Visit note: rental firm for sewer survey equipment

The firm hires survey kit by the week to crews working in sewers, box culverts and open channels. Its wheeled crawlers stop where silt is deep or water is high. It wants a tethered, battery-powered amphibious inspection robot that floats and drives on two screw drums. We expect 100 a year.

What they need:
- It goes through a 600 mm manhole opening, turns in the base of a 1 m chamber and works in pipes from 600 mm bore.
- One person lifts it from the van: 18 kg at most.
- It pulls 100 N in settled silt and reaches 15 m a minute.
- It surveys for 4 hours on a charge. Charging must not mean opening the sealed body.
- It is sealed to IP68 at 5 m depth and works from -20 to 55 °C.
- Afloat, it comes upright again from 40 degrees of heel, whatever the driver does with the controls.
- The driver sees all round, straight up at the crown, and backwards along the tether. There is light enough to film in a 2 m culvert.
- It carries the firm's profiling sonar: 54 mm body, 270 mm long, 12 V, with its scanning head under water.
- It works with the firm's 200 m tether reels, which have a stop button.
- Stuck units are hauled back from behind with 400 N. Crews lift by hand, with jerks up to 300 N.

Hirers don't nurse equipment. The depot must find a leak before a unit goes out, and a fitter must be able to change a worn drive without soldering or opening the electronics.

This is a premium product: days off hire hurt more than the purchase price, but the price is still compared.

Our works is a machining shop with a small assembly bench. At this volume every dedicated tool has to earn its cost, and there is no labour for hand fitting.

The designer's answer:

**Floating on two slim drums**

Everything starts with weight. A tally of drums, drives, hull, battery and sonar comes to about 16 kg against my own budget of 15, so I float the robot at 16. I place the drum axes 286 mm apart, with cores of 124 mm and flights out to 164. That makes it 450 wide. With the handle at 320 high, the end-on diagonal is 552 mm, which passes the 600 opening. Length over the cones is 773, and the plan diagonal is 894, which fits a 1 m chamber.

Each core encloses about 7.2 litres, so two give 14.4, less than the weight. I could fatten the drums, or add lift elsewhere. Cores of 140 mm would bring about 2 litres more each and a steadier float, but also heavier shells and larger tools. I keep the slim drums and put a foam-filled float behind the sonar, in the empty space between them. With cones and sonar I estimate 18.0 litres with the cores just under, 2 in reserve.

The price is stability. I estimate a righting moment of 1.2 to 2 N m between 5 and 40 degrees of heel. One drum can give 12 N m, enough to roll the robot over. A capacitive probe under the hull therefore tells the controller of water. Unless it reports dry, the sum of both drum torques, behind their seals, is held to 0.8 N m. Driving ahead, the torques are opposite and cancel, so full pull stays available. Only steering and sideways rolling suffer.

**Thrust, and the motor's place**

The flights have two starts and a lead of 206. At mid-flight, 72 mm radius, the helix angle is 24.5 degrees. For 50 N from each drum at a friction of 0.6 the torque is 50 × 0.072 × tan(24.5 + 31) = 5.2 N m, plus about 0.3 for the seals. A 52 mm planetary gearmotor gives 7.2 rated and 12 at peak. At 200 rpm the lead gives 41 m a minute, or about 20 with half lost in slip.

Motors in the hull would need a chain or belt down each arm, in grit. I put them inside the drums, near mid-length for trim. A thin aluminium can carries each motor from a hollow stub on the rear arm, and the stub takes the reaction. The motor turns a dog whose four tapered pins enter a bulkhead at the front seam. At 12 N m each pin, 19 mm out, carries 158 N. The bulkhead has twelve funnelled holes, so the pins find their way blind.

Each drum end has a 6905 stainless bearing. The rear one locates and the front one slides on its axle, because plastic grows more than the aluminium rails. Two lip seals in tandem run on a hardened 420 sleeve, since grit would score aluminium.

A motor in a sealed plastic drum runs hot. Gap filler joins it to the can. Four flat heat pipes lead to the cap, stub and arm, and the black can radiates to the shell. I estimate 1.2 K/W dry, so 30 W of loss means about 37 K over the air. At rated torque on dry ground in 55 °C the drive will have to fold back.

**Making the drums**

A one-piece shell 634 long would trap bulkhead and foam, so each drum is three sections with O-ringed joints. The choice is between nylon powder, with no tool, and moulded PP-GF30. I estimate 222 dollars moulded against 252 sintered for a middle, and 133 against 322 for an end, tools included. On these figures moulding wins even at this volume. It asks for 0.5 degrees of draft inside, and the seal seats are bored afterwards.

The outside needs slides, and there I have an open question. At 45 degrees from a slide's line of draw, the flight's face shifts about 7 mm along the axis between root and crest, while its taper gives only 1.25. Four straight slides won't release that. Nor will more of them: the shift stays under 1.25 only within about 9 degrees of that line, which would take twenty slides. The part must be unscrewed from a one-piece cavity instead. Until that is priced, moulding is sure only for the ends, as the middle leads by just 30 dollars.

**Frame and hull**

Hull, deck, lamp wings, rails and arms are milled from 6061 and anodised; a cast hull would need a pattern and still be machined on every seal face. Tie bars, dome clamp and sonar hanger are laser-cut. The cones are turned from HDPE, which takes knocks. The camera's yoke, shroud, ball and guard, the battery tub and the keel float are sintered PA12, where shapes are awkward and loads low.

The battery is a 7S2P pack of 25.2 V and 11.6 Ah under a lid with six captive thumb screws. The lid's skin is 2 mm over a pocket of 104 × 118. At 5 m, with the gas charge lost, that is about 0.36 × 0.049 × 104² / 2² = 48 MPa, of a yield near 276.

**Looking and measuring**

An exposed pan-and-tilt head would need two rotating seals where hirers knock it. I put both axes under a fixed polycarbonate dome with one static O-ring. Each axis has an N20 gearmotor and 3:1 gears, which give 0.1 N m lasting. The balanced camera needs well under 0.01 to accelerate. Pan is endless through a slip ring; tilt runs from 20 degrees down to 90 up. A second camera looks astern. Eight lamps face ahead, 45 degrees aside and back. The sonar hangs in a slit acetal collar just ahead of the camera pod.

**Cables, assembly, service**

Motor cables leave plugs at the stern, arch over the rear tie bar and enter the rear arms through glands. Inside each drum the motor plugs into the stub. A drum thus comes off with the hull shut, and its motor comes out without soldering. Drive boards sit on thermal pads on the hull floor. A modem joins cameras and sonar to the tether. The stop button opens a monitored current loop that cuts drive power and leaves the video on.

The hull is filled first: lamps, stern fittings, camera unit, boards and leads. Then come the deck with dome and battery tub, the rails, the sonar and float, the finished drums, and last the battery and its lid. The hull is charged with dry gas to 0.4 bar, and falling pressure shows a leak. Each drum has screw ports for a vacuum test.

**The brief, line by line**

- Opening and pipe: met, with a 552 mm diagonal. Chamber: it fits at 894 mm, but driving one drum ahead and one astern also rolls the robot sideways, so turning there is to be tested. With the probe wet, the 0.8 N m limit leaves each drum only 0.4 for it, against 5.2 at full pull in silt, so turning aground under water has to be worked out first. In a 600 pipe the drums' crests rest on the wall with the handle well clear.
- 18 kg: 16 on the tally, or 16.5 with the larger pack below. That estimate is within a tenth of the limit and lacks the new handle and sonar mount, so it isn't shown until they are added and the robot is weighed.
- 100 N and 15 m a minute: 5.5 N m of 7.2, and about 20 m a minute, by calculation. Silt varies, so both are to be tested.
- 4 hours: missed. A new, warm pack gives 292 Wh / 67 W = 4.4 h of slow survey afloat, but the margin is a tenth, so a worn or cold one can fall short. Hard crawling at 240 W leaves little over an hour. The pack must become 7S3P with 438 Wh, which lasts 4 hours down to 67 × 4 / 438 = 61% of its capacity. The half kilo more comes out of the reserve afloat, and bay, righting and the view over the larger lid have to be worked out again.
- Charging: met, through the tether socket. Changing the pack does open the hull, which then needs new gas.
- IP68, 5 m, -20 to 55 °C: to be tested, with the fold-back named above; the torque that lasts at 55 °C is still to be calculated.
- Righting from 40 degrees: positive by estimate, to be tested in a tank. It depends on the probe and the torque limit, and is the design's weakest point.
- Views: met ahead, aside and straight up. Within about 45 degrees of astern the dome camera's level view runs into the battery lid, whose top is 5 mm above its axis. The rear camera has to cover that sector, and whether its picture is wide enough is to be tested. The handle's legs hide another strip on each side, about 54 to 62 degrees from astern, so the view all round is missed. Light in a 2 m culvert: to be tested; no lamp faces up, so the crown may need one of its own.
- Sonar: carried, supplied and under water, but a full profile is missed. It scans across the pipe from between the drums, and they hide up to about 33 degrees above level and 25 below on each side. The front arms and rails hide another band, about 41 to 54 degrees up. That is a weak spot. The sonar must move forward until its head scans ahead of the nose cones; mount, length and protection from knocks have to be worked out.
- Tether and stop: provided for in the robot, but missed with the reels as they stand, because the reel's button needs a 1k resistor behind it and a second contact. Both are to come in the box, but aren't in the parts list yet; whether the button takes them is for the firm to say. The link over 200 m is to be tested.
- 400 N haul: the tow post sees 400 × 51 / 218 = 94 MPa at its screw holes. With both drums stuck, each rear arm takes 200 N, about 200 × 85 / 217 = 78 MPa beside its slot. With only one drum stuck, its arm takes all 400 N. At 8 mm thick it would see 245 MPa, and about 17 more at the motor's peak torque. 6061-T6 yields near 276, so that would leave almost no margin. The rear arms are therefore 10 mm thick: 400 × 85 / 217 + 14 = 171 MPa. Met by calculation; the case of one stuck drum is to be tested.
- 300 N lift: at most 300 × 162 / 4 / 163 = 75 MPa in the handle, against the same 276, met by calculation. The handle stands 54 mm ahead of the drums' middle, so the robot hangs stern-low. It must become longer and squarer, hinge over the balance point and fold flat round the lid, out of the camera's view; the hinges have to be sized for the 300 N.
- Leak check: the means are there before hire, but the pressure fall and the wait that fail a unit have yet to be set. In use no sensor watches for leaks. A flooded drive room takes about 3 litres, more than the reserve, so the robot would sink and come back on its tether. That stays open: each drive room needs a water sensor, and the reserve must outgrow a flooded room.
- Drive change: met, though the new motor has to be set in fresh gap filler.
- Cost: shells compared, the whole not costed; that must be done before release.
- Hand fitting: dowels and machined seats place the parts, but the bench hours for gluing and pouring aren't counted yet and must be.

The model that follows still has the old battery pack, sonar position and handle. All three hold up its release.

design.py (build123d, millimetres) builds the pieces and their assembly, and ends with product, the parts list, where each made piece names the folder of its shop programs. Its other words: bodies: what moves as one, the first standing still; joins: how the copies of a body hold; joints: a tree, each at 0 in the pose drawn; couples: gears, screws, belts and cables; cables: drawn only; order: each copy with the way it comes from, and how far; show: about six seconds of the product at work; yearly: how many are made in a year; spec: the ratings, loads, sizes and flows of such a product; drives: what moves each axis; tools: tool points with their payload; unit: two parts of one bought reducer or screw. Part 1 of 5:

FILE: design.py
"""Screw-propelled amphibious pipe inspection robot: two flighted drums under a sealed hull, with dome camera, lamps and sonar.

x runs across, the bow points to -y, and y = 0 lies midway along the drums.
"""

import functools
import math

from build123d import *


# ---------------------------------------------------------------- standard sizes
PITCH = {1.6: 0.35, 2: 0.4, 2.5: 0.45, 3: 0.5, 4: 0.7, 5: 0.8, 6: 1}  # ISO 261, coarse
CLEAR = {1.6: 1.8, 2: 2.4, 2.5: 2.9, 3: 3.4, 4: 4.5, 5: 5.5}  # ISO 273, medium
CAP_HEAD = {1.6: 3, 2: 3.8, 2.5: 4.5, 3: 5.5, 4: 7, 5: 8.5}  # ISO 4762
CAP_KEY = {1.6: 1.5, 2: 1.5, 2.5: 2, 3: 2.5, 4: 3, 5: 4}
SMALL_KEY = {2: 0.9, 3: 2, 4: 2.5, 5: 3}  # countersunk and button heads
SINK = 2.24  # ISO 10642: the head's diameter over the thread's
LEAD_IN = 0.5
EDGE_BREAK = 0.5  # radius on upright corners that a hand meets, which no chamfer mill reaches
CORD, GROOVE_W, GROOVE_DEEP = 1.5, 2, 1.15  # static face seals
SHAFT_PLAY, RING_PLAY, RING_PRESS, PIN_PRESS, GLUE_PLAY = 0.04, 0.02, 0.02, 0.03, 0.03
KEY_PLAY = 0.05  # DIN 6885: D10 in the hub
DOWEL_D, DOWEL_L, DOWEL_IN, DOWEL_DRILL, DOWEL_SEAT, DOWEL_SLIP = 3, 8, 4, 2.85, 2.98, 3.1  # ISO 2338, pressed into one piece and free in the other
DOWEL_ROOM = DOWEL_L - DOWEL_IN + LEAD_IN
INSERT_D, INSERT_L, INSERT_HOLE_L, INSERT_BOSS_D = 5.6, 8, 9.5, 11.5  # heat-set insert M4: its knurl of 6.3 melts into a hole of 5.6

# ---------------------------------------------------------------- drums
DRUM_X, DRUM_Z = 143, 82
DRUM_END, SEAM = 317, 86  # from the middle
CORE_R, CORE_END_R, CORE_TAPER = 62, 49, 170
CREST_R, CREST_END_R, CREST_TAPER = 82, 47, 184
LEAD, STARTS = 206, 2
FLIGHT_H, FLIGHT_ROOT, FLIGHT_TIP, FLIGHT_BLEND, FLIGHT_RIBS = CREST_R - CORE_R, 5, 2.5, 3, 24
FLIGHT_PHASE = 117  # a crest at mid-length, up from outboard
SEAM_SCREWS, SEAM_ROW, SEAM_PHASE, SEAM_STAGGER, SEAM_HOLE_L = 6, 10, 52, 15, 6
DRAFT, SHELL_WALL, HOLLOW_KNEE = 0.5, 2.8, 127
HOLLOW_D = 2 * (CORE_R - SHELL_WALL)
# The seats are bored after moulding. That at a seam is stepped: its O-ring passes the screw holes unsqueezed, and a ramp of 18 degrees leads it on
SHELL_BORE, SEAL_BORE, RAMP_FROM, RAMP_TO, SHELL_PLAY, SEAT_STOCK = 120, 119, 12.5, 14, 0.2, 1
END_WALL, END_WEB, END_BORE, END_RAMP, SLEEVE_D = 14, 3, 64, 2.5, 70
FOAM_D, FOAM_L = 114, 125  # in the bow chamber; the drive room stays clear, so that the can's heat reaches the shell

# seam ring, and the bulkhead, which is a seam ring closed by the web that takes the drive
JOINER_D, JOINER_LAND_D, JOINER_HALF, JOINER_RIM_D, JOINER_RELIEF_D, JOINER_BAND_D, JOINER_BAND_W = 119.8, 118.7, 20.5, 111, 114, 97, 7
JOINER_RING, JOINER_RING_Z, JOINER_THREAD = 115, 17, 8.8
BULKHEAD_WEB, BULKHEAD_BOSS_D, BULKHEAD_BOSS_H, BULKHEAD_MOUTH = 2.5, 50, 17, 1.5
BULKHEAD_HOLES, BULKHEAD_HOLE_L, BULKHEAD_FUNNEL_D = 12, 12, 9.6  # the funnels all but meet, so the dog's pins find a hole at any angle
RING_CORD, RING_GROOVE = 2.5, 3.3

# end hub with bearing 6905, seals 30 x 40 x 7 and circlip DIN 472 42; z = 0 at the drum's end
HUB_FLANGE_D, HUB_FLANGE, HUB_SCREW_R, HUB_SCREWS = 90, 3, 39, 6
HUB_PHASE = 12  # the screws lie on either side of the arm, which is already on the stub
HUB_SPIGOT_D, HUB_SPIGOT, HUB_RING, HUB_RING_Z = 63.6, 11.5, 60, 7.5
HUB_D, HUB_L, HUB_MAZE_D, HUB_MAZE, HUB_NECK_D = 47.5, 42.6, 42, 9, 37
HUB_PORT_R, HUB_PORT_ANGLE = 26.4, 30  # to test the drum for leaks, and to drain it
SEAL_D, SEAL_OD, SEAL_W = 30, 40, 7
BEARING_D, BEARING_OD, BEARING_W, BEARING_SPLIT = 25, 42, 9, 30
BEARING_DEEP = 28
BORE_CLIP_D, BORE_CLIP_SLOT, BORE_CLIP_T = 44.5, 1.85, 1.75

# stub and axle, each with a hardened sleeve for the seals; z = 0 at the arm's face
DRUM_GAP = 4
ARM_FACE = DRUM_END + DRUM_GAP
STUB_FLANGE_D, STUB_FLANGE, STUB_BORE, STUB_THREAD = 41, 12, 10.5, 9  # the bore ends in M12 x 1.5 for the motor's socket
SPIGOT_D, SPIGOT_L, SPIGOT_RING, SPIGOT_CORD, SPIGOT_GROOVE = 17, 10, 14, 2, 2.65
SPIGOT_MOUTH_D, SPIGOT_MOUTH = 19, 3  # 18 degrees in the rear arm's bore, from 1 over the O-ring
STUB_SCREW_R, STUB_SCREW_ANGLES = 16, (90, 150, 210, 270)
STUB_L, AXLE_L, AXLE_FLOAT, AXLE_BORE, AXLE_HOLLOW = 70, 45, 2.5, 19, 39
AXLE_FLANGE = STUB_FLANGE - AXLE_FLOAT
LAND_L, LAND_NOSE_D, LAND_NOSE = DRUM_GAP + BEARING_DEEP - STUB_FLANGE, 27, 4.5  # ISO 6194-1: 18 degrees, from 3 under the land
SHAFT_CLIP_D, SHAFT_CLIP_SLOT, SHAFT_CLIP_T = 23.9, 1.3, 1.2  # DIN 471 25
STUB_KEY, STUB_KEY_H, STUB_KEY_L, STUB_KEY_IN, STUB_KEY_OUT = 8, 7, 18, 4, 3.3  # DIN 6885 A

# The can holds the 52 mm planetary gearmotor midway along the drum, so that the robot floats level
# Gap filler joins motor, can and cap. From the can the heat has two ways: four heat pipes, the cap on its paste, the stub and the arm (1.3 K/W wet, 3.9 dry),
# and from its black skin to the bare shell (1.5 wet, 1.8 dry). Together 0.7 K/W wet and 1.2 dry: the 30 W lost in hard crawling leave a dry motor 37 K over the air.
CAP_L, CAP_DISC, CAP_HUB_D, CAP_NOSE = 24, 16, 38, 3
CAN_D, CAN_BORE, CAN_DISC_D, CAN_SCREWS, CAN_THREAD = 53.975, 52.375, 52, 4, 5.8
PLATE_T, PLATE_RIM, PLATE_BORE = 9, 2, 18
PIPE_W, PIPE_T, PIPE_L, PIPE_BED, PIPES = 8, 3, 250, 0.3, 4
MOTOR_D, MOTOR_L, GEARBOX_L, MOTOR_PILOT_D, MOTOR_PILOT = 52, 138, 58, 32, 2
MOTOR_CASE_L, SLACK_R, SLACK_TURNS = MOTOR_L - 10, 21, 2  # the motor's leads are coiled, so that their plug comes out of the can
MOTOR_SHAFT_D, MOTOR_SHAFT_L, MOTOR_SCREW_R = 12, 28, 20
MOTOR_KEY, MOTOR_KEY_L, MOTOR_KEY_IN, MOTOR_KEY_OUT = 4, 16, 2.5, 1.8  # DIN 6885 A
DOG_D, DOG_FLANGE, DOG_HUB_D, DOG_HUB_L, DOG_GAP, DOG_SCREW_Z = 50, 6, 24, 17, 2, 12
DOG_PIN_R, DOG_PIN_D, DOG_PIN_L, DOG_PIN_NOSE, DOG_PINS, DOG_PLAY = 19, 6, 18, 3, 4, 0.2
DOG_L = DOG_HUB_L + DOG_FLANGE
DOG_Z = JOINER_HALF + BULKHEAD_BOSS_H + DOG_GAP - DOG_HUB_L - SEAM
MOTOR_Z = DOG_Z + DOG_L + DOG_GAP + PLATE_T
CAP_Z = DRUM_END - BEARING_DEEP - BEARING_W - CAP_L
CAN_Z = MOTOR_Z - PLATE_T + PLATE_RIM
CAN_L = CAP_Z + CAP_DISC - CAN_Z

# ---------------------------------------------------------------- cones, arms, rails
CONE_R, NOSE_L, TAIL_L, CONE_TIP_R, CONE_TIP_FROM = 48, 71, 60, 23, 42
CONE_PLAY, CONE_SEAT, CONE_BORE_SHORT = 0.3, 14, 20
CONE_STEPS = {NOSE_L: [(77, 20), (71, 28), (63, 36), (55, 44)], TAIL_L: [(70, 20), (64, 26), (57, 32), (50, 37)]}  # the hollow's diameters and depths
CONE_SCREW_Z, CONE_SCREW_ANGLE, CONE_SOCKET, CONE_HOLE_D = 6, 45, 5, 7.6
ARM_LEAN = 135  # up from outboard
ARM_W, ARM_T, ARM_R, ARM_BEND, ARM_BEND_R = 24, 8, 97, 22, 6
REAR_ARM_T, FOOT_BLEND = 10, 3  # a rear arm takes the whole haul when only its drum is stuck; the blend ends short of the gland's hexagon
ARM_START, ARM_SCREW_Y, ARM_SCREW_T = 246, (257, 282), 7.5
ARM_DOWEL_Y, RAIL_DOWEL_Y = (251, 289), (-37.5, 37.5)
EYE_D, EYE_T, EYE_BLEND, EYE_THREAD = 44, 11, 4.2, 8
FOOT_R, FOOT_L, FOOT_BORE_L, FOOT_GLAND_Z = 50, 32, 29, 22
ARM_SLOT_W, ARM_SLOT_FROM, ARM_SLOT_TO = 11, 56, 85
RAIL_X, RAIL_W, RAIL_H, RAIL_HALF, RAIL_CHAMFER = 62, 22, 20, 295, 5
RAIL_SEAT_R, RAIL_SEAT_D = 102.5, 7.5
RAIL_SCREW_X, RAIL_SCREW_Y, RAIL_GRIP, RAIL_POCKET_D = 72, (-75, 0, 75), 8, 9.5
RAIL_GROOVE_X, RAIL_GROOVE_W, RAIL_GROOVE_DEEP, RAIL_GROOVE_HALF = 78, 4, 2, 222
RIB_PITCH, RIB_W, RIB_DEEP, RIB_HALF = 10, 4, 1.5, 140
RIB_Y = [y for y in range(-RIB_HALF, RIB_HALF + 1, RIB_PITCH) if all(abs(y - s) > RAIL_POCKET_D for s in RAIL_SCREW_Y)]
TIE_Y, TIE_L, TIE_W, TIE_T, TIE_CORNER = 239, 162, 24, 3.04, 4
TIE_SCREW_X, TIE_SCREW_Y, TIE_SLOT_X, TIE_SLOT_L, TIE_SLOT_W = 75, 6.5, 37.5, 44, 9

# ---------------------------------------------------------------- hull and deck
HULL_Z, HULL_H, HULL_HALF, BOW, STERN, FACET, HULL_CORNER = 163, 48, 86, -183, 123, 40, 5
HULL_WALL, BOW_WALL, FLOOR, CAVITY_CORNER = 9, 19, 2.5, 7
BOW_STEP_Z, BOW_STEP_WALL = 37, 12  # over the lamps
BAY_D, BAY_SKIN = 25, 2.5  # undercuts that lighten the side walls between the screws
BAYS = [(-55, -20, 8, 39), (20, 52, 8, 39), (-118, -100, 20, 39), (-118, 100, 20, 28)]  # y from and to, z from and to
STERN_BOSS_W, STERN_BOSS = 26, 20  # low down, for the tow post's screws
RAIL_BOSS_D, RAIL_BOSS_H, RAIL_THREAD = 12, 16, 9.5
SEAL_INSET, SEAL_CORNER = 6.9, 8
DECK_Z, DECK_T = HULL_Z + HULL_H, 10
DECK_SKIN, DECK_RIM, DECK_POCKET_CORNER, PLINTH_SKIN = 2, 10, 5, 8.5
DECK_SCREW_INSET, DECK_GRIP, NOTCH_W, DECK_THREAD = 3.2, 3, 6.6, 6
DECK_DOWEL_Y = 40
FACET_X, FACET_Y = HULL_HALF - FACET / 2, BOW + FACET / 2
SIDE_SCREW_Y, BOW_SCREW_X, STERN_SCREW_X, FACET_SCREW = (-120, -66, 10, 71), (-41, 0, 41), (-64, -22, 22, 64), 19
DOME_Y, DOME_Z, DOME_R, DOME_WALL, DOME_CHAMFER = -104, 237, 42, 2.5, 1
DOME_FLANGE_D, DOME_FLANGE, DOME_RING = 96, 3, 88
CLAMP_D, CLAMP_T, CLAMP_SCREW_R, CLAMP_SCREWS, DOME_BOSS_D = 111, 3.04, 51.5, 6, 112
PLINTH_Y, PLINTH_W, PLINTH_L, PLINTH_H, PLINTH_CORNER = 21, 132, 134, 12, 12
WELL_W, WELL_L, WELL_CORNER, WELL_SEAL = 102, 116, 8, 3.5
LID_Z, LID_T = DECK_Z + DECK_T + PLINTH_H, 11
LID_POCKET, LID_LAND = 9, 2.5
THUMB_X, THUMB_PITCH = 61, 44
THUMB_L, THUMB_THREAD, THUMB_WAIST, THUMB_KEEPER = 16, 5.5, 2.2, 3  # the waist runs in a short thread of the lid, which keeps the screw
BUSH_D, BUSH_L, BUSH_HOLE, BUSH_HOLE_L = 5, 6, 4.7, 7  # self-tapping inserts for the thumb screws
# The tub closes the well from below and catches drips; a funnel leads the pack in, and the plug in its nose onto the socket. z = 0 on its flange
TUB_Z = LID_Z - PLINTH_SKIN
TUB_W, TUB_L, TUB_H, TUB_WALL, TUB_FLOOR, TUB_CORNER = 84, 114, 46.5, 1.9, 1.6, 4
TUB_FLANGE_W, TUB_FLANGE_L, TUB_FLANGE, TUB_SCREW_X, TUB_SCREW_Y = 125, 127, 3, 58.5, 22
FUNNEL_H, FUNNEL_RIM, VENT_D, VENT_Z, VENT_PITCH = 8, 1.2, 5, -8, 15
PACK_W, PACK_L, PACK_H, PACK_CORNER, PACK_CHAMFER = 79.6, 109.6, 61, 3, 2  # cells of 21.7 lie across it, nested 5-4-5: 60.3 high in their wrap
NOSE_X, NOSE_Y, NOSE_Z, NOSE_W, NOSE_H, NOSE_PLAY, NOSE_SEAT = -46, 20, -4.5, 18, 10, 0.5, 10
XT60_W, XT60_T, XT60_H, XT60_WALL, XT60_MATE = 15.6, 8.2, 20.5, 1, 8
FOAM_PAD_W, FOAM_PAD_L, FOAM_PAD_T = 60, 90, 2
GAUGE_X, GAUGE_Y, GAUGE_W, GAUGE_L, GAUGE_T, GAUGE_CORNER = -54, 104, 36, 18, 3, 3.5
PORT_X, PORT_Y = -71, 13  # leak test port
HANDLE_Y, HANDLE_T, HANDLE_W, HANDLE_LEG, HANDLE_SLOPE = -54, 12, 9.5, 65, 23
HANDLE_BEND_R, HANDLE_TOP_R, HANDLE_EDGE = 20, 30, 1.5
HANDLE_FOOT, HANDLE_SCREW_Z, HANDLE_PLAY, HANDLE_SINK, HANDLE_POCKET_R = 8.5, 4, 0.06, 4, 1.6  # the fitted pockets, not the screws, keep it upright

# lamp wings; x = 0 at the hull's side
WING_Y, WING_L, WING_W, WING_BLOCK, WING_WEB = -6, 242, 47, 34, 3.5
WING_BEVEL_W, WING_BEVEL_H, LEDGE_T, LEDGE_W, LEDGE_END, WING_CORNER = 17, 11, 6, 8, 38, 6.5
WING_LAMP_X, SCOOP_HALF = 24.5, 86.5
WING_SCREWS = [(0, 38), (-80, 32), (80, 32), (-72, 6), (72, 6)]
WING_DOWELS = [(-112, 6), (112, 6)]
WING_PORT_Y, WING_ROOM_W, WING_ROOM_H, WING_ROOM, WING_SEAL = 96, 13, 37, 34, 2.5  # the sealed room behind each lamp
WING_NOOK_H, WING_NOOK = 25, 44  # its deeper middle

# lamps; depths from the face
LAMP_Z, LAMP_X = 24, 22.5
BEZEL_D, BEZEL_T, BEZEL_BORE, BEZEL_PLAY, BEZEL_SCREW_R, BEZEL_GRIP, BEZEL_POCKET_D = 42, 4, 22, 0.2, 17.5, 1.5, 5.3  # DIN 974 for M2.5
WINDOW_D, WINDOW_T, WINDOW_SEAT_D, WINDOW_SEAT = 30, 3, 30.3, 7.1
LAMP_RING, LAMP_CORD, LAMP_GROOVE_D, LAMP_GROOVE_W, LAMP_GROOVE_DEEP = 24, 2, 26.4, 2.6, 8.6
LAMP_ROOM_D, LAMP_DEEP, LAMP_BOARD_D, LAMP_THREAD = 22, 16.5, 21.5, 5.5
LAMP_LEAD_D, LAMP_LEAD_DROP, LED_R, OPTIC_H = 5.8, 8, 6.8, 7.5  # the ways for the leads pass a two-pole JST GH or ZH plug

# stern fittings: x, height over the hull's bottom, thread, pitch
STERN_PORTS = {
    "right motor": (-64, 27, 16, 1.5),
    "fill": (-43, 12, 10, 1),
    "camera": (-27, 29, 16, 1.5),
    "tether": (0, 34, 16, 1.5),
    "switch": (27, 29, 16, 1.5),
    "relief": (43, 12, 10, 1),
    "left motor": (64, 27, 16, 1.5),
}
# The tow post brings the tether's pull down toward the line of thrust, and carries the keel float's stern
POST_W, POST_T, POST_TOP, POST_SCREW_X, POST_SCREW_Z, POST_THREAD = 25.4, 9.525, 20, 7, 8, 12
TOW_Z, TOW_RIM, KEEL_SCREW_Z = 120, 10.5, 138
GLAND_THREAD, GLAND_L = 9, 19

# boards
BOARD_T, BOARD_Z, BOARD_BOSS_D, BOARD_THREAD, BOARD_HOLE, BOARD_CORNER = 1.6, 6.5, 7, 4.2, 2.7, 3
CONTROL_W, CONTROL_L, CONTROL_Y, CONTROL_HOLE_X, CONTROL_HOLE_Y = 126, 68, -26, 48, 29
DRIVER_W, DRIVER_L, DRIVER_X, DRIVER_Y, DRIVER_HOLE_X, DRIVER_HOLE_Y = 60, 88, 32, 56, 16, (-39, 18)
PAD_CORNER = 6.5
SINK_W, SINK_FROM, SINK_TO, PAD_W, PAD_L, PAD_Y, PAD_SEAT = 106, -1.5, 78.5, 38, 42, 48, 0.5
PAD_T, PAD_GAP = 2, 1.5  # the drive board squeezes its soft thermal pad into the gap under it
MODEM_X, MODEM_Y, MODEM_W, MODEM_L, MODEM_H = -59, -106, 30, 36, 10
DRIER_X, DRIER_Y, DRIER_W, DRIER_L, DRIER_H = 67, -104, 18, 36, 9
PROBE_X, PROBE_Y, PROBE_D, PROBE_PITCH, PROBE_BOSS_D, PROBE_L = 45, -79, 8, 1, 14, 65  # the water probe's tip is wet some 20 before the robot floats
# sockets: where each lies on its board
SIDE_PLUG_X, END_PLUG_Y = 59, 30.7
LAMP_PLUG_Y = {"bow": -29, "facet": -21, "wing": -13, "rear": 29}
CONTROL_PLUGS = {
    "battery": (50, -3), "charge": (-SIDE_PLUG_X, 8), "right supply": (-50, 15), "left supply": (50, 15), "right bus": (-SIDE_PLUG_X, 20), "left bus": (SIDE_PLUG_X, 20),
    "gauge": (-SIDE_PLUG_X, -4), "switch": (SIDE_PLUG_X, 6), "probe": (SIDE_PLUG_X, -3.5), "tether": (0, END_PLUG_Y),
    "modem": (-37, -END_PLUG_Y), "sonar": (-24.5, -END_PLUG_Y), "slip ring": (-11, -END_PLUG_Y), "pan": (3, -END_PLUG_Y), "home": (14, -30),
}
DRIVER_PLUGS = {"supply": (-21, 35), "phases": (0, 27), "halls": (19, 40), "bus": (19, 31)}
LAMP_PAD_X = 1.4
CONTROL_HOLES = [(a * CONTROL_HOLE_X, b * CONTROL_HOLE_Y) for a in (-1, 1) for b in (-1, 1)]
DRIVER_HOLES = [(a * DRIVER_HOLE_X, y) for a in (-1, 1) for y in DRIVER_HOLE_Y]
BOARD_SCREWS = [(x, CONTROL_Y + y) for x, y in CONTROL_HOLES] + [(s * DRIVER_X + x, DRIVER_Y + y) for s in (-1, 1) for x, y in DRIVER_HOLES]

# ---------------------------------------------------------------- camera
POD_D, POD_H = 72, 41
POD_BORE, POD_FLOOR, POD_RING, POD_SCREW_R, POD_GLAND_Z, POD_FLAT = 52, 3, 65, 29, 21, 1.5
# pan base; z = 0 on the hull's floor
BASE_D, BASE_T, BASE_PILOT_D, BASE_PILOT, BASE_HUB_D, BASE_HUB = 66, 2, 52, 1.5, 28, 13
BASE_NECK_D, BASE_LEAD_W, BASE_LEAD_L, BASE_LEAD_R, HOME_R, SLIP_SCREW_R = 19, 9, 16, 20, 21, 11.7
# The guard ducts the leads past the pan wheel and under the yoke, and fences them out of its sweep; z = 0 on the base
GUARD_R, GUARD_H, GUARD_WALL, GUARD_BORE_R, DUCT_W, DUCT_H = 43, 22.5, 1.2, 16.4, 19, 8
GUARD_SCREW_X, GUARD_SCREW_Y, GUARD_PINION_D, GUARD_HOME_D = 18.5, 13, 14, 11
PAN_BEARING_D, PAN_BEARING_OD, PAN_BEARING_W, PAN_BEARING_SPLIT = 12, 21, 5, 14.9  # 6801
SPINDLE_BORE, SPINDLE_L, SPINDLE_COLLAR, SPINDLE_WHEEL, SPINDLE_PILOT, SPINDLE_SCREW_R = 7, 12.5, 1.5, 4, 3, 10.5
PAN_CLIP_D, PAN_CLIP_SLOT, PAN_CLIP_T = 11.5, 1.1, 1  # DIN 471 12
# spur gears and N20 gearmotors
MODULE, BACKLASH, PINION_TEETH, IDLER_TEETH, WHEEL_TEETH = 0.5, 0.03, 20, 40, 60
GEAR_W, PINION_HUB_D, PINION_L, PINION_SCREW_Z, PINION_OUT = 3, 8.5, 6.5, 4.8, 3.6
GEAR_MOTOR_MICRO_W = 12  # width
GEAR_MOTOR_MICRO_H = 10  # thickness over the flats
GEAR_MOTOR_MICRO_GEARS = 9  # gearbox length
GEAR_MOTOR_MICRO_CAN = 15  # motor length behind the gearbox
GEAR_MOTOR_MICRO_BACK = 32  # length behind the front, terminals or encoder included
GEAR_MOTOR_MICRO_SHAFT = 3  # shaft diameter
GEAR_MOTOR_MICRO_FLAT = 2.5  # shaft over its flat
GEAR_MOTOR_MICRO_SHAFT_L = 10  # shaft length from the front
GEAR_MOTOR_MICRO_BOSS = 4  # boss round the shaft, diameter
GEAR_MOTOR_MICRO_BOSS_H = 0.8  # boss height
GEAR_MOTOR_MICRO_APART = 9  # the two M1.6 threads, centre to centre
GEAR_MOTOR_MICRO_ENCODER = 12  # width of the encoder's board, 0 without
N20_W, N20_H, N20_SHAFT_D, N20_BOSS_D = GEAR_MOTOR_MICRO_W, GEAR_MOTOR_MICRO_H, GEAR_MOTOR_MICRO_SHAFT, GEAR_MOTOR_MICRO_BOSS
N20_RATIO, N20_AXLE_D, N20_AXLE_PLAY, N20_GAP = 210, 1, 0.06, 0.2  # the gearbox's ratio; the rotor's axle and air gap
N20_ARMATURE_D, N20_ARMATURE_L, N20_END_WALL, N20_PINION_D, N20_PINION_L, N20_MAGNET_D, N20_MAGNET_L = 7.4, 8, 1, 2.4, 3, 7.6, 3
N20_FLAT, N20_SCREW, N20_WALL = GEAR_MOTOR_MICRO_FLAT - N20_SHAFT_D / 2, GEAR_MOTOR_MICRO_APART / 2, 1.6
CENTRE_PLAY, N20_SEAT_D = 0.05, N20_BOSS_D + 0.1
PAN_CENTRES = MODULE * (WHEEL_TEETH + PINION_TEETH) / 2 + CENTRE_PLAY
IDLER_DROP = MODULE * (WHEEL_TEETH + IDLER_TEETH) / 2 + CENTRE_PLAY
TILT_MOTOR_DROP = IDLER_DROP + MODULE * (IDLER_TEETH + PINION_TEETH) / 2 + CENTRE_PLAY
# yoke, shroud and ball; the origin lies where pan and tilt cross
TILT_Z, TILT_POSE, TILT_DOWN, TILT_UP = 239, 15, 20, 90
SHROUD_R, SHROUD_WALL, SHROUD_SLOT, SHROUD_SILL, SHROUD_BACK = 34, 1.5, 39, 20, 14
BALL_R, BALL_HALF, LENS_D, LENS_SEAT, LENS_OUT = 28, 17.5, 25, 25, 4
YOKE_DROP, YOKE_T, YOKE_R, YOKE_BOSS_D, YOKE_EAR_R, YOKE_EAR_D = 60, 3, 32.2, 28, 37, 6
CHEEK_X, CHEEK_T, CHEEK_R, STOP_R, STOP_PIN_D, STOP_SLOT = 18, 6, 15, 10.5, 3, 3.6
TILT_BEARING_D, TILT_BEARING_OD, TILT_BEARING_W, TILT_BEARING_SPLIT = 6, 13, 5, 8.2  # 686
TRUNNION_L, TRUNNION_COLLAR_D, TRUNNION_FLAT, TRUNNION_FLAT_L, GEAR_GAP = 11, 8, 2.2, 4.8, 0.5
TRUNNION_HEAD, IDLER_RUN = 2, 4.03
IDLER_BORE, IDLER_W, MODULE_D, MODULE_L, MODULE_SCREW_X = 4, 3.6, 23, 38, 7
MAGNET_D, MAGNET_L, LEVEL_D, LEVEL_DROP = 3, 2, 4, 18  # the home magnets, and the Hall switch that finds the camera's level
PRINT_PLAY = 0.2
CHEEK_OUT = CHEEK_X + CHEEK_T
TILT_MOTOR_X = CHEEK_OUT + GEAR_GAP - PINION_OUT
SPINDLE_Z = HULL_Z + FLOOR + BASE_T
SPINDLE_TOP = SPINDLE_Z + SPINDLE_COLLAR + SPINDLE_WHEEL

# ---------------------------------------------------------------- sonar and keel float
SONAR_Y, SONAR_Z, SONAR_D, SONAR_FACE_D, SONAR_NOSE = -301, 73, 54, 29, 17
SONAR_FLANGE_D, SONAR_FLANGE_FROM, SONAR_FLANGE_TO = 70, 62, 88
SONAR_L, SONAR_PLUG = 270, 18
HANGER_W, HANGER_T, HANGER_END = 30, 4.76, 9
HANGER_SCREW_X, HANGER_SCREW_Y = 9, 29.5
COLLAR_Y, COLLAR_D, COLLAR_T = -147, 70, 16
COLLAR_SLIT, COLLAR_LUG_W, COLLAR_LUG, COLLAR_SCREW_DROP, COLLAR_BLEND = 3.4, 26, 45.5, 40, 4
KEEL_Y, KEEL_END, KEEL_D = COLLAR_Y + COLLAR_T / 2 + 0.5, 158, COLLAR_D
KEEL_WALL, KEEL_EDGE, KEEL_BORE, KEEL_LIP, KEEL_RIB, KEEL_RIBS = 1.5, 4, SONAR_D + 0.3, 3, 2, 4
# Between the drums the float swells into a belly, which lifts them further out of the water; sizes from the sonar's axis and along y
BELLY_W, BELLY_UP, BELLY_DOWN, BELLY_CORNER = 100, 35.5, 45, 24
BELLY_FROM, BELLY_FULL, BELLY_TO, BELLY_SWEEP_D, KEEL_END_D = -66, -32, 134, 120, 62
KEEL_WELL_W, KEEL_WELL_L, FIN_T, FIN_W, FIN_BOSS_L = 18, 46, 5, 40, 12
HANGER_Z = HULL_Z - POD_H - HANGER_T

UP = (Align.CENTER, Align.CENTER, Align.MIN)
DOWN = (Align.CENTER, Align.CENTER, Align.MAX)
SIDES = (-1, 1)  # the robot's right, its left
ENDS = (-1, 1)  # bow, stern


# ================================================================ features
def polar(radius, angle):
    return radius * math.cos(math.radians(angle)), radius * math.sin(math.radians(angle))


def ring_of(radius, count, start=0):
    return [polar(radius, start + 360 * k / count) for k in range(count)]


def facing(origin, z_dir, x_dir=None):
    """A place whose z looks along z_dir."""
    return Plane(origin=origin, x_dir=x_dir, z_dir=z_dir).location


def radial(radius, angle, z):
    """A place on a round face about z, looking outward."""
    return facing((*polar(radius, angle), z), (*polar(1, angle), 0), (0, 0, 1))


def bore(d, depth):
    Cylinder(d / 2, depth, align=DOWN, mode=Mode.SUBTRACT)


def tap_drill(d, pitch=None):
    return round(d - (pitch or PITCH[d]), 2)


def drilled_depth(d, depth, pitch=None):
    return depth + 1.6 * (pitch or PITCH[d])


def tapped(d, depth, pitch=None):
    """A blind thread, with the drilled hole that runs on under it."""
    bore(d, depth)
    bore(tap_drill(d, pitch), drilled_depth(d, depth, pitch))


def countersunk(d, depth):
    """A clearance hole for an ISO 10642 head that lies flush."""
    with Locations((0, 0, LEAD_IN)):
        Cone(d / 2, SINK * d / 2 + LEAD_IN, (SINK - 1) * d / 2 + LEAD_IN, align=DOWN, mode=Mode.SUBTRACT)
    bore(CLEAR[d], depth)


def dowel_seat():
    """A reamed hole, with the drilled one that runs on under it."""
    bore(DOWEL_SEAT, DOWEL_IN)
    bore(DOWEL_DRILL, DOWEL_IN + LEAD_IN)


def dowel_hole():
    bore(DOWEL_SLIP, DOWEL_ROOM)


def lead_in(d):
    Cone(d / 2, d / 2 + LEAD_IN, LEAD_IN, align=DOWN, mode=Mode.SUBTRACT)


def section(*points):
    """Half of a turned piece, as (diameter, z) corners, for revolving about z."""
    with BuildSketch(Plane.XZ) as half:
        corners = [(d / 2, z) for d, z in points]
        twice_area = sum(a[0] * b[1] - b[0] * a[1] for a, b in zip(corners, corners[1:] + corners[:1]))
        Polygon(*(corners if twice_area > 0 else corners[::-1]), align=None)
    return half.sketch


def annulus(mean_d, width):
    with BuildSketch() as band:
        Circle((mean_d + width) / 2)
        Circle((mean_d - width) / 2, mode=Mode.SUBTRACT)
    return band.sketch


def keyway(width, reach):
    """A hub's keyway toward +x."""
    with BuildSketch() as slot:
        Rectangle(reach, width + KEY_PLAY, align=(Align.MIN, Align.CENTER))
    return slot.sketch


def spur(teeth):
    """Involute teeth of 20 degrees, the first on +x."""
    pitch_r = MODULE * teeth / 2
    base_r, root_r, tip_r = pitch_r * math.cos(math.radians(20)), pitch_r - 1.25 * MODULE, pitch_r + MODULE

    def half_angle(r):
        roll = math.acos(min(base_r / r, 1))
        return math.degrees((math.pi * MODULE / 2 - BACKLASH) / (2 * pitch_r) + math.tan(math.radians(20)) - math.radians(20) - math.tan(roll) + roll)

    with BuildSketch() as wheel:
        with BuildLine():
            for k in range(teeth):
                middle = 360 * k / teeth
                rising, falling = ([polar(r, middle + way * half_angle(r)) for r in (root_r, pitch_r, tip_r)] for way in (-1, 1))
                ThreePointArc(*rising)
                Line(rising[2], falling[2])
                ThreePointArc(*falling[::-1])
                Line(falling[0], polar(root_r, middle + 360 / teeth - half_angle(root_r)))
        make_face()
    return wheel.sketch


# ================================================================ drums
def core_radius(along):
    """The core's radius `along` from the drum's middle: straight, then an arc to the end."""
    drop, run = CORE_R - CORE_END_R, DRUM_END - CORE_TAPER
    arc_r = (run**2 + drop**2) / (2 * drop)
    return CORE_R - arc_r + math.sqrt(arc_r**2 - max(along - CORE_TAPER, 0) ** 2)


def drum_section(radius, start, end_radius):
    """Half of the core, or of what the crests sweep, from the seam to the end."""
    straight, length = start - SEAM, DRUM_END - SEAM
    with BuildSketch(Plane.XZ) as half:
        with BuildLine():
            Polyline((end_radius, length), (0, length), (0, 0), (radius, 0), (radius, straight))
            TangentArc((radius, straight), (end_radius, length), tangent=(0, 1))
        make_face()
    return half.sketch


def flight_half(height):
    """Half of a flight's thickness along the axis, at a height over the core."""
    return (FLIGHT_ROOT - (FLIGHT_ROOT - FLIGHT_TIP) * height / FLIGHT_H) / 2


def on_core(along, height, z, origin):
    """A corner of a section that winds left-handed round the core: so high over it, and z from the section's middle."""
    return (*polar(core_radius(along + z) + height, -360 * along / LEAD), along - origin + z)


def flight(start, stop, origin):
    """One flight with its root blends between two distances from the drum's middle, with z = 0 at origin; its crest is trimmed later."""
    foot, top, ribs = flight_half(FLIGHT_BLEND) + FLIGHT_BLEND, FLIGHT_H + 1.5, []
    blend = [(FLIGHT_BLEND - 0.2 + height, foot + z) for height, z in (polar(FLIGHT_BLEND, angle) for angle in (180, 225, 270))]
    count = math.ceil((stop - start) * FLIGHT_RIBS / LEAD)
    for along in [start + (stop - start) * k / count for k in range(count + 1)]:
        near, far = ([on_core(along, height, way * z, origin) for height, z in ((-1, foot), *blend, (top, flight_half(top)))] for way in (-1, 1))
        ribs.append(Wire([Edge.make_line(*near[:2]), Edge.make_three_point_arc(*near[1:4]), Edge.make_line(*near[3:]), Edge.make_line(near[4], far[4]),
                          Edge.make_line(far[4], far[3]), Edge.make_three_point_arc(*far[3:0:-1]), Edge.make_line(far[1], far[0]), Edge.make_line(far[0], near[0])]))
    return Solid.make_loft(ribs)


def seam_angles(hand, stagger=0):
    """A ring of screws beside a seam; hand 1 is right-handed."""
    return [hand * (SEAM_PHASE + stagger) + 360 * k / SEAM_SCREWS for k in range(SEAM_SCREWS)]


END_L, SEAT_L, HUB_SEAT_D = DRUM_END - SEAM, JOINER_HALF + SHELL_PLAY, HUB_FLANGE_D + 2 * SHELL_PLAY
JOINER_SEAT = [(SHELL_BORE + 2 * LEAD_IN, 0), (SHELL_BORE, 3 * LEAD_IN), (SHELL_BORE, RAMP_FROM), (SEAL_BORE, RAMP_TO), (SEAL_BORE, SEAT_L)]
HUB_SEAT = [(HUB_SEAT_D, END_L), (HUB_SEAT_D, END_L - HUB_FLANGE), (END_BORE + 4 * LEAD_IN, END_L - HUB_FLANGE), (END_BORE, END_L - HUB_FLANGE - END_RAMP), (END_BORE, END_L - END_WALL)]


def drafted(d, depth):
    """A cored diameter, so far in from its mouth."""
    return d - 2 * depth * math.tan(math.radians(DRAFT))


def plug(corners):
    return section((0, corners[0][1]), *corners, (0, corners[-1][1]))


@functools.cache
def drum_end_skin():
    with BuildPart() as skin:
        with PolarLocations(0, STARTS):
            add(flight(SEAM - 2 * FLIGHT_ROOT, DRUM_END + 2 * FLIGHT_ROOT, SEAM))
        revolve(drum_section(CREST_R, CREST_TAPER, CREST_END_R), Axis.Z, mode=Mode.INTERSECT)
        revolve(drum_section(CORE_R, CORE_TAPER, CORE_END_R), Axis.Z)
    return skin.part


@functools.cache
def drum_end_cores():
    """What is cored out from the seam, round the hub's sleeve and the inserts' bosses, and what from the end."""
    web, foot, reach = END_L - HUB_FLANGE - END_WEB, END_L - END_WALL, END_WALL - HUB_FLANGE - END_WEB
    knee = (drafted(HOLLOW_D, HOLLOW_KNEE) / 2, HOLLOW_KNEE)
    shin, heel = ((core_radius(SEAM + z) - SHELL_WALL, z) for z in ((HOLLOW_KNEE + web) / 2, web))
    with BuildPart() as deep:
        with BuildSketch(Plane.XZ):
            with BuildLine():
                Polyline(heel, (0, web), (0, 0), (HOLLOW_D / 2, 0), knee)
                ThreePointArc(knee, shin, heel)
            make_face()
        revolve(axis=Axis.Z)
        with Locations((0, 0, foot)):
            Cone(drafted(SLEEVE_D, reach) / 2, SLEEVE_D / 2, reach, align=UP, mode=Mode.SUBTRACT)
            with PolarLocations(HUB_SCREW_R, HUB_SCREWS, HUB_PHASE):
                Cone(drafted(INSERT_BOSS_D, reach) / 2, INSERT_BOSS_D / 2, reach, align=UP, mode=Mode.SUBTRACT)
    with BuildPart() as shallow:
        mouth, neck = HUB_SEAT_D - SEAT_STOCK, END_BORE - SEAT_STOCK
        revolve(plug([(mouth, END_L), (drafted(mouth, HUB_FLANGE), END_L - HUB_FLANGE), (neck, END_L - HUB_FLANGE), (drafted(neck, END_WALL), foot)]), Axis.Z)
        with Locations((0, 0, END_L - HUB_FLANGE)), PolarLocations(HUB_SCREW_R, HUB_SCREWS, HUB_PHASE):
            Cylinder(INSERT_D / 2, INSERT_HOLE_L, align=DOWN)
    return deep.part, shallow.part


@functools.cache
def make_left_drum_end():
    with BuildPart() as drum:
        add(drum_end_skin())
        add(drum_end_cores(), mode=Mode.SUBTRACT)
        for seat in (JOINER_SEAT, HUB_SEAT):
            revolve(plug(seat), Axis.Z, mode=Mode.SUBTRACT)
        with Locations(*[radial(CORE_R, angle, SEAM_ROW) for angle in seam_angles(-1, SEAM_STAGGER)]):
            countersunk(3, SEAM_HOLE_L)
    return drum.part


@functools.cache
def drum_middle_skin():
    with BuildPart() as skin:
        with PolarLocations(0, STARTS):
            add(flight(-SEAM - 2 * FLIGHT_ROOT, SEAM + 2 * FLIGHT_ROOT, 0))
        Cylinder(CREST_R, 2 * SEAM, mode=Mode.INTERSECT)
        Cylinder(CORE_R, 2 * SEAM)
    return skin.part


MIDDLE_CORES = [[(HOLLOW_D, end * SEAM), (drafted(HOLLOW_D, SEAM), 0)] for end in ENDS]


@functools.cache
def make_left_drum_middle():
    with BuildPart() as drum:
        add(drum_middle_skin())
        for end, core in zip(ENDS, MIDDLE_CORES):
            revolve(plug(core), Axis.Z, mode=Mode.SUBTRACT)
            revolve(plug([(d, end * (SEAM - depth)) for d, depth in JOINER_SEAT]), Axis.Z, mode=Mode.SUBTRACT)
        with Locations(*[flip * radial(CORE_R, angle, SEAM - SEAM_ROW) for flip in (Rot(0, 0, 0), Rot(180, 0, 0)) for angle in seam_angles(-1)]):
            countersunk(3, SEAM_HOLE_L)
    return drum.part


def make_right_drum_end():
    return mirror(make_left_drum_end(), about=Plane.XZ)


def make_right_drum_middle():
    return mirror(make_left_drum_middle(), about=Plane.XZ)


# The outer row has twelve holes, so that seam ring and bulkhead serve drums of both hands.
JOINER_HOLES = [(360 * k / SEAM_SCREWS, -SEAM_ROW) for k in range(SEAM_SCREWS)] + [(SEAM_STAGGER + 180 * k / SEAM_SCREWS, SEAM_ROW) for k in range(2 * SEAM_SCREWS)]
BAND_NEAR, BAND_FAR = SEAM_ROW - JOINER_BAND_W / 2, SEAM_ROW + JOINER_BAND_W / 2
BULKHEAD_FACE = -JOINER_HALF - BULKHEAD_BOSS_H


def make_seam_ring():
    """z looks toward the drum's end."""
    near, far = JOINER_RING_Z - RING_GROOVE / 2, JOINER_RING_Z + RING_GROOVE / 2
    half = [(JOINER_D, RAMP_FROM - SHELL_PLAY), (JOINER_LAND_D, RAMP_TO - SHELL_PLAY), (JOINER_LAND_D, near), (JOINER_RING, near), (JOINER_RING, far), (JOINER_LAND_D, far),
            (JOINER_LAND_D, JOINER_HALF - 2 * LEAD_IN), (JOINER_LAND_D - LEAD_IN, JOINER_HALF), (JOINER_RIM_D, JOINER_HALF), (JOINER_RIM_D, BAND_FAR), (JOINER_BAND_D, BAND_FAR),
            (JOINER_BAND_D, BAND_NEAR), (JOINER_RELIEF_D, BAND_NEAR)]
    with BuildPart() as ring:
        revolve(section(*half, *[(d, -z) for d, z in half[::-1]]), Axis.Z)
        with Locations(*[radial(JOINER_D / 2, angle, z) for angle, z in JOINER_HOLES]):
            tapped(3, JOINER_THREAD)
    return ring.part


def make_bulkhead():
    socket, hole = DOG_HUB_D + DOG_PLAY, DOG_PIN_D + DOG_PLAY
    with BuildPart() as bulkhead:
        add(make_seam_ring())
        with Locations((0, 0, -JOINER_HALF)):
            Cylinder(JOINER_RIM_D / 2, BULKHEAD_WEB, align=UP)
            Cylinder(BULKHEAD_BOSS_D / 2, BULKHEAD_BOSS_H, align=DOWN)
        with Locations(facing((0, 0, BULKHEAD_FACE), (0, 0, -1), (1, 0, 0))):
            bore(socket, BULKHEAD_BOSS_H)
            Cone(socket / 2, socket / 2 + BULKHEAD_MOUTH, BULKHEAD_MOUTH, align=DOWN, mode=Mode.SUBTRACT)
            with PolarLocations(DOG_PIN_R, BULKHEAD_HOLES):
                bore(hole, BULKHEAD_HOLE_L)
                Cone(hole / 2, BULKHEAD_FUNNEL_D / 2, (BULKHEAD_FUNNEL_D - hole) / 2, align=DOWN, mode=Mode.SUBTRACT)
    return bulkhead.part


def make_end_hub():
    seals, bearing, seat = HUB_MAZE + 2 * SEAL_W, BEARING_DEEP + BEARING_W, BEARING_OD - RING_PRESS
    near, far = HUB_RING_Z - RING_GROOVE / 2, HUB_RING_Z + RING_GROOVE / 2
    with BuildPart() as hub:
        revolve(section((HUB_MAZE_D, 0), (HUB_FLANGE_D, 0), (HUB_FLANGE_D, -HUB_FLANGE), (HUB_SPIGOT_D, -HUB_FLANGE), (HUB_SPIGOT_D, -near), (HUB_RING, -near),
                        (HUB_RING, -far), (HUB_SPIGOT_D, -far), (HUB_SPIGOT_D, 1 - HUB_SPIGOT), (HUB_SPIGOT_D - 1, -HUB_SPIGOT), (HUB_D, -HUB_SPIGOT), (HUB_D, -HUB_L),
                        (BEARING_OD + 2 * LEAD_IN, -HUB_L), (seat, LEAD_IN - HUB_L), (seat, -bearing - BORE_CLIP_SLOT), (BORE_CLIP_D, -bearing - BORE_CLIP_SLOT),
                        (BORE_CLIP_D, -bearing), (seat, -bearing), (seat, -BEARING_DEEP), (HUB_NECK_D, -BEARING_DEEP), (HUB_NECK_D, -seals), (SEAL_OD, -seals),
                        (SEAL_OD, -HUB_MAZE - LEAD_IN), (SEAL_OD + LEAD_IN, -HUB_MAZE), (HUB_MAZE_D, -HUB_MAZE)), Axis.Z)
        with PolarLocations(HUB_SCREW_R, HUB_SCREWS):
            countersunk(4, HUB_FLANGE)
        with Locations(polar(HUB_PORT_R, HUB_PORT_ANGLE)):
            bore(3, HUB_SPIGOT)
            countersunk(3, 1)
    return hub.part


def journal(flange, length, play=0):
    """Flange and journal of stub and axle."""
    seat = BEARING_D - play
    return [(SPIGOT_D - SHAFT_PLAY, 0), (STUB_FLANGE_D, 0), (STUB_FLANGE_D, -flange), (seat, -flange), (seat, LEAD_IN - length), (BEARING_D - 2 * LEAD_IN, -length)]


SPIGOT_END = [(SPIGOT_D - 2 * LEAD_IN, SPIGOT_L), (SPIGOT_D - SHAFT_PLAY, SPIGOT_L - LEAD_IN)]
STUB_KEY_Z = CAP_Z + (CAP_L - CAP_NOSE) / 2 - ARM_FACE
STUB_END = facing((0, 0, -STUB_L), (0, 0, -1), (1, 0, 0))


def make_rear_stub():
    clip = ARM_FACE - CAP_Z
    with BuildPart() as stub:
        revolve(section((STUB_BORE, SPIGOT_L), *SPIGOT_END, *journal(STUB_FLANGE, STUB_L), (STUB_BORE, -STUB_L)), Axis.Z)
        extrude(Pos(0, 0, (SPIGOT_L - SPIGOT_GROOVE) / 2) * annulus(SPIGOT_RING + 3, 3), SPIGOT_GROOVE, mode=Mode.SUBTRACT)
        extrude(Pos(0, 0, -clip - SHAFT_CLIP_SLOT) * annulus(SHAFT_CLIP_D + 2, 2), SHAFT_CLIP_SLOT, mode=Mode.SUBTRACT)
        with BuildSketch(Plane(radial(BEARING_D / 2 - STUB_KEY_IN, 0, STUB_KEY_Z))):
            SlotOverall(STUB_KEY_L + 0.1, STUB_KEY)
        extrude(amount=STUB_KEY, mode=Mode.SUBTRACT)
        with Locations(*[polar(STUB_SCREW_R, angle) for angle in STUB_SCREW_ANGLES]):
            bore(4, STUB_FLANGE)
        with Locations(STUB_END):
            bore(12, STUB_THREAD)
    return stub.part

def make_front_axle():
    """Its bearing slides on it as the drum grows with heat."""
    with BuildPart() as axle:
        revolve(section((0, SPIGOT_L), *SPIGOT_END, *journal(AXLE_FLANGE, AXLE_L, RING_PLAY), (0, -AXLE_L)), Axis.Z)
        with Locations(facing((0, 0, -AXLE_L), (0, 0, -1))):
            bore(AXLE_BORE, AXLE_HOLLOW)
        with Locations(*[polar(STUB_SCREW_R, angle) for angle in STUB_SCREW_ANGLES]):
            bore(4, AXLE_FLANGE)
    return axle.part


def make_seal_sleeve(stock=0):
    """The seals' land, which also is the rear bearing's shoulder; stock is left for grinding."""
    land, fit = SEAL_D + stock, BEARING_D + GLUE_PLAY - stock
    nose = LAND_NOSE * (land - LAND_NOSE_D) / (SEAL_D - LAND_NOSE_D)
    with BuildPart() as ring:
        revolve(section((fit + 2 * LEAD_IN + stock, 0), (land, 0), (land, nose - LAND_L), (LAND_NOSE_D, -LAND_L), (fit, -LAND_L), (fit, -LEAD_IN - stock / 2)), Axis.Z)
    return ring.part


CAN_SCREW_ANGLES = [45 + 360 * k / CAN_SCREWS for k in range(CAN_SCREWS)]
PLATE_SCREW_Z = (PLATE_T + PLATE_RIM) / 2
CAN_SCREW_Z = (PLATE_SCREW_Z - PLATE_RIM, CAN_L - CAP_DISC / 2)


def make_can_cap():
    fit = BEARING_D + 0.03
    with BuildPart() as cap:
        revolve(section((fit, 0), (CAN_DISC_D - 2 * LEAD_IN, 0), (CAN_DISC_D, LEAD_IN), (CAN_DISC_D, CAP_DISC), (CAP_HUB_D, CAP_DISC), (CAP_HUB_D, CAP_L - CAP_NOSE),
                        (BEARING_SPLIT, CAP_L - CAP_NOSE), (BEARING_SPLIT, CAP_L), (fit, CAP_L)), Axis.Z)
        extrude(keyway(STUB_KEY, BEARING_D / 2 + STUB_KEY_OUT), CAP_L, mode=Mode.SUBTRACT)
        with Locations(*[radial(CAN_DISC_D / 2, angle, CAP_DISC / 2) for angle in CAN_SCREW_ANGLES]):
            tapped(3, CAN_THREAD)
    return cap.part


def make_motor_can():
    with BuildPart() as can:
        extrude(annulus((CAN_D + CAN_BORE) / 2, (CAN_D - CAN_BORE) / 2), CAN_L)
        with Locations(*[radial(CAN_D / 2, angle, z) for z in CAN_SCREW_Z for angle in CAN_SCREW_ANGLES]):
            bore(CLEAR[3], CAN_D - CAN_BORE)
    return can.part


def gap_filler(core_d, length, screws_z=()):
    """What is cured between the can and a core inside it."""
    with BuildPart() as filler:
        extrude(annulus((CAN_BORE + core_d) / 2, (CAN_BORE - core_d) / 2), length)
        for z in screws_z:
            with Locations(*[radial(CAN_D / 2, angle, z) for angle in CAN_SCREW_ANGLES]):
                bore(CLEAR[3], CAN_D - core_d)
    return filler.part


def make_motor_plate():
    fit, floor = MOTOR_PILOT_D + 0.05, PLATE_T - MOTOR_PILOT - LEAD_IN
    with BuildPart() as plate:
        revolve(section((PLATE_BORE, 0), (CAN_D, 0), (CAN_D, PLATE_RIM), (CAN_DISC_D, PLATE_RIM), (CAN_DISC_D, PLATE_T - LEAD_IN), (CAN_DISC_D - 2 * LEAD_IN, PLATE_T),
                        (fit + 2 * LEAD_IN, PLATE_T), (fit, PLATE_T - LEAD_IN), (fit, floor), (PLATE_BORE, floor)), Axis.Z)
        with Locations(Rot(180, 0, 0)), PolarLocations(MOTOR_SCREW_R, 4):
            countersunk(5, PLATE_T)
        with Locations(*[radial(CAN_DISC_D / 2, angle, PLATE_SCREW_Z) for angle in CAN_SCREW_ANGLES]):
            tapped(3, CAN_THREAD)
    return plate.part


def make_drive_dog():
    """Its hub is well inside the bulkhead's socket before the pins land."""
    fit = MOTOR_SHAFT_D + 0.02
    with BuildPart() as dog:
        revolve(section((fit, 0), (DOG_HUB_D - 4 * LEAD_IN, 0), (DOG_HUB_D, 2 * LEAD_IN), (DOG_HUB_D, DOG_HUB_L), (DOG_D, DOG_HUB_L), (DOG_D, DOG_L), (fit, DOG_L)), Axis.Z)
        extrude(keyway(MOTOR_KEY, MOTOR_SHAFT_D / 2 + MOTOR_KEY_OUT), DOG_L, mode=Mode.SUBTRACT)
        with Locations((0, 0, DOG_L)), PolarLocations(DOG_PIN_R, DOG_PINS):
            bore(DOG_PIN_D - PIN_PRESS, DOG_FLANGE)
        with Locations(radial(DOG_HUB_D / 2, 135, DOG_SCREW_Z)):
            bore(4, DOG_HUB_D / 2)
    return dog.part


# ================================================================ cones, arms and rails
def bullet(length):
    """Half of a cone's outline: a flank arc that runs into a round tip."""
    across, along = polar(CONE_TIP_R, CONE_TIP_FROM)
    joint = (across, length - CONE_TIP_R + along)
    with BuildSketch(Plane.XZ) as half:
        with BuildLine():
            Polyline((0, length), (0, 0), (CONE_R, 0))
            TangentArc(joint, (CONE_R, 0), tangent=polar(1, CONE_TIP_FROM - 90))
            RadiusArc(joint, (0, length), -CONE_TIP_R)
        make_face()
    return half.sketch


SOCKET_D = EYE_D + 2 * CONE_PLAY
CONE_WELLS = [radial(SOCKET_D / 2 + CONE_SOCKET, way * CONE_SCREW_ANGLE, CONE_SCREW_Z) for way in (-1, 1)]


def cone_hollow(length):
    """A cone's bore behind the socket for the arm's eye: steps that follow the outside."""
    steps = [*CONE_STEPS[length], (SOCKET_D, length - CONE_BORE_SHORT)]
    return [(d, z) for (d, to), (_, start) in zip(steps, [(0, CONE_SEAT), *steps]) for z in (start, to)]


def arm_slot(depth):
    Box(CONE_R + 1, ARM_W + 2 * CONE_PLAY, depth + CONE_PLAY, align=(Align.MIN, Align.CENTER, Align.MIN), mode=Mode.SUBTRACT)


def cone(length, arm_depth):
    """A hollow cone with a slot toward +x for the arm, and two screw wells."""
    with BuildPart() as shell:
        revolve(bullet(length), Axis.Z)
        revolve(plug([(SOCKET_D, 0), (SOCKET_D, CONE_SEAT), *cone_hollow(length)]), Axis.Z, mode=Mode.SUBTRACT)
        extrude(eye_outline(CONE_R + 1, CONE_PLAY), min(arm_depth, EYE_T) + CONE_PLAY, mode=Mode.SUBTRACT)
        arm_slot(arm_depth)
        with Locations(*CONE_WELLS):
            Cylinder(CONE_HOLE_D / 2, CONE_R, align=UP, mode=Mode.SUBTRACT)
            bore(CLEAR[4], 2 * CONE_SOCKET)
    return shell.part


def make_nose_cone():
    return cone(NOSE_L, ARM_T)


def make_tail_cone():
    return cone(TAIL_L, FOOT_L)


def cone_float(length, arm_depth):
    """Foam that is poured into a cone's hollow, round a mandrel that keeps the room of the arm and its screws."""
    with BuildPart() as foam:
        revolve(plug(cone_hollow(length)), Axis.Z)
        Cylinder(SOCKET_D / 2, max(arm_depth, CONE_SEAT + 2) + CONE_PLAY, align=UP, mode=Mode.SUBTRACT)
        arm_slot(arm_depth)
    return foam.part


def eye_outline(reach, play=0):
    """The arm seen along the drum: the round eye, blended into the bar."""
    with BuildSketch() as outline:
        Circle(EYE_D / 2 + play)
        Rectangle(reach, ARM_W + 2 * play, align=(Align.MIN, Align.CENTER))
        fillet(outline.vertices().filter_by_position(Axis.X, 1, EYE_D / 2), EYE_BLEND - play)
    return outline.sketch


def arm_side(foot, thick):
    """The arm seen from its edge: x from the drum's axis to the rail, z outward along the drum."""
    start, skew = ARM_START - ARM_FACE, thick * math.tan(math.radians(22.5))
    outer = [(ARM_R, thick - ARM_BEND), (ARM_R - ARM_BEND, thick)]
    inner = [(ARM_R - ARM_BEND - skew, 0), (ARM_R - thick, thick - ARM_BEND - skew)]
    steps = [(FOOT_R, thick), (FOOT_R, FOOT_L), (-EYE_D / 2, FOOT_L)] if foot else [(-EYE_D / 2, thick)]
    with BuildSketch(Plane.XZ) as side:
        Polygon((ARM_R, start), *outer, *steps, (-EYE_D / 2, 0), *inner, (ARM_R - thick, start), align=None)
        for corners, radius in ((outer, ARM_BEND_R + thick), (inner, ARM_BEND_R), (steps[:1] if foot else [], FOOT_BLEND)):
            if corners:
                fillet([v for v in side.vertices() if any(math.dist((v.X, v.Y), c) < 0.01 for c in corners)], radius)
    return side.sketch


ARM_SCREWS = [(t, y - ARM_FACE) for y in ARM_SCREW_Y for t in (-ARM_SCREW_T, ARM_SCREW_T)]
ARM_DOWELS = [facing((ARM_R, 0, y - ARM_FACE), (1, 0, 0)) for y in ARM_DOWEL_Y]


def arm(foot):
    thick = REAR_ARM_T if foot else ARM_T
    with BuildPart() as bar:
        extrude(arm_side(foot, thick), ARM_W / 2, both=True)
        with BuildSketch():
            with Locations((ARM_R, 0)):
                SlotCenterToCenter(2 * ARM_R, ARM_W)
        extrude(amount=ARM_R, both=True, mode=Mode.INTERSECT)
        extrude(eye_outline(EYE_D), EYE_T if foot else ARM_T)
        Cylinder(EYE_D / 2, EYE_T, align=UP)
        with Locations(Rot(180, 0, 0)):
            bore(SPIGOT_D, FOOT_BORE_L)
            if foot:
                Cone(SPIGOT_D / 2, SPIGOT_MOUTH_D / 2, SPIGOT_MOUTH, align=DOWN, mode=Mode.SUBTRACT)
            else:
                lead_in(SPIGOT_D)
        with Locations(*[(*polar(STUB_SCREW_R, angle), EYE_T) for angle in STUB_SCREW_ANGLES]):
            bore(CLEAR[4], EYE_T)
        with Locations(*[radial(EYE_D / 2, way * CONE_SCREW_ANGLE, CONE_SCREW_Z) for way in (-1, 1)]):
            tapped(4, EYE_THREAD)
        with Locations(*[facing((ARM_R, t, z), (1, 0, 0)) for t, z in ARM_SCREWS]):
            bore(4, thick)
        with Locations(*ARM_DOWELS):
            dowel_seat()
        if foot:
            with Locations(facing((FOOT_R, 0, FOOT_GLAND_Z), (1, 0, 0))):
                bore(12, GLAND_THREAD)
                bore(tap_drill(12, 1.5), FOOT_R)
            with BuildSketch(Plane.XY.offset(thick)):
                with Locations(((ARM_SLOT_FROM + ARM_SLOT_TO) / 2, 0)):
                    RectangleRounded(ARM_SLOT_TO - ARM_SLOT_FROM, ARM_SLOT_W, EYE_BLEND)
            extrude(amount=-ARM_BEND - thick, mode=Mode.SUBTRACT)
    return bar.part


def make_front_arm():
    return arm(foot=False)


def make_rear_arm():
    return arm(foot=True)


def rail_face(r):
    """A plane across the arms' lean, r from the drum's axis, in the rail's coordinates; its z looks away from the drum."""
    x, z = polar(r, ARM_LEAN)
    return Plane(origin=(DRUM_X - RAIL_X + x, 0, DRUM_Z - HULL_Z + z), x_dir=(0, 1, 0), z_dir=(x, 0, z))
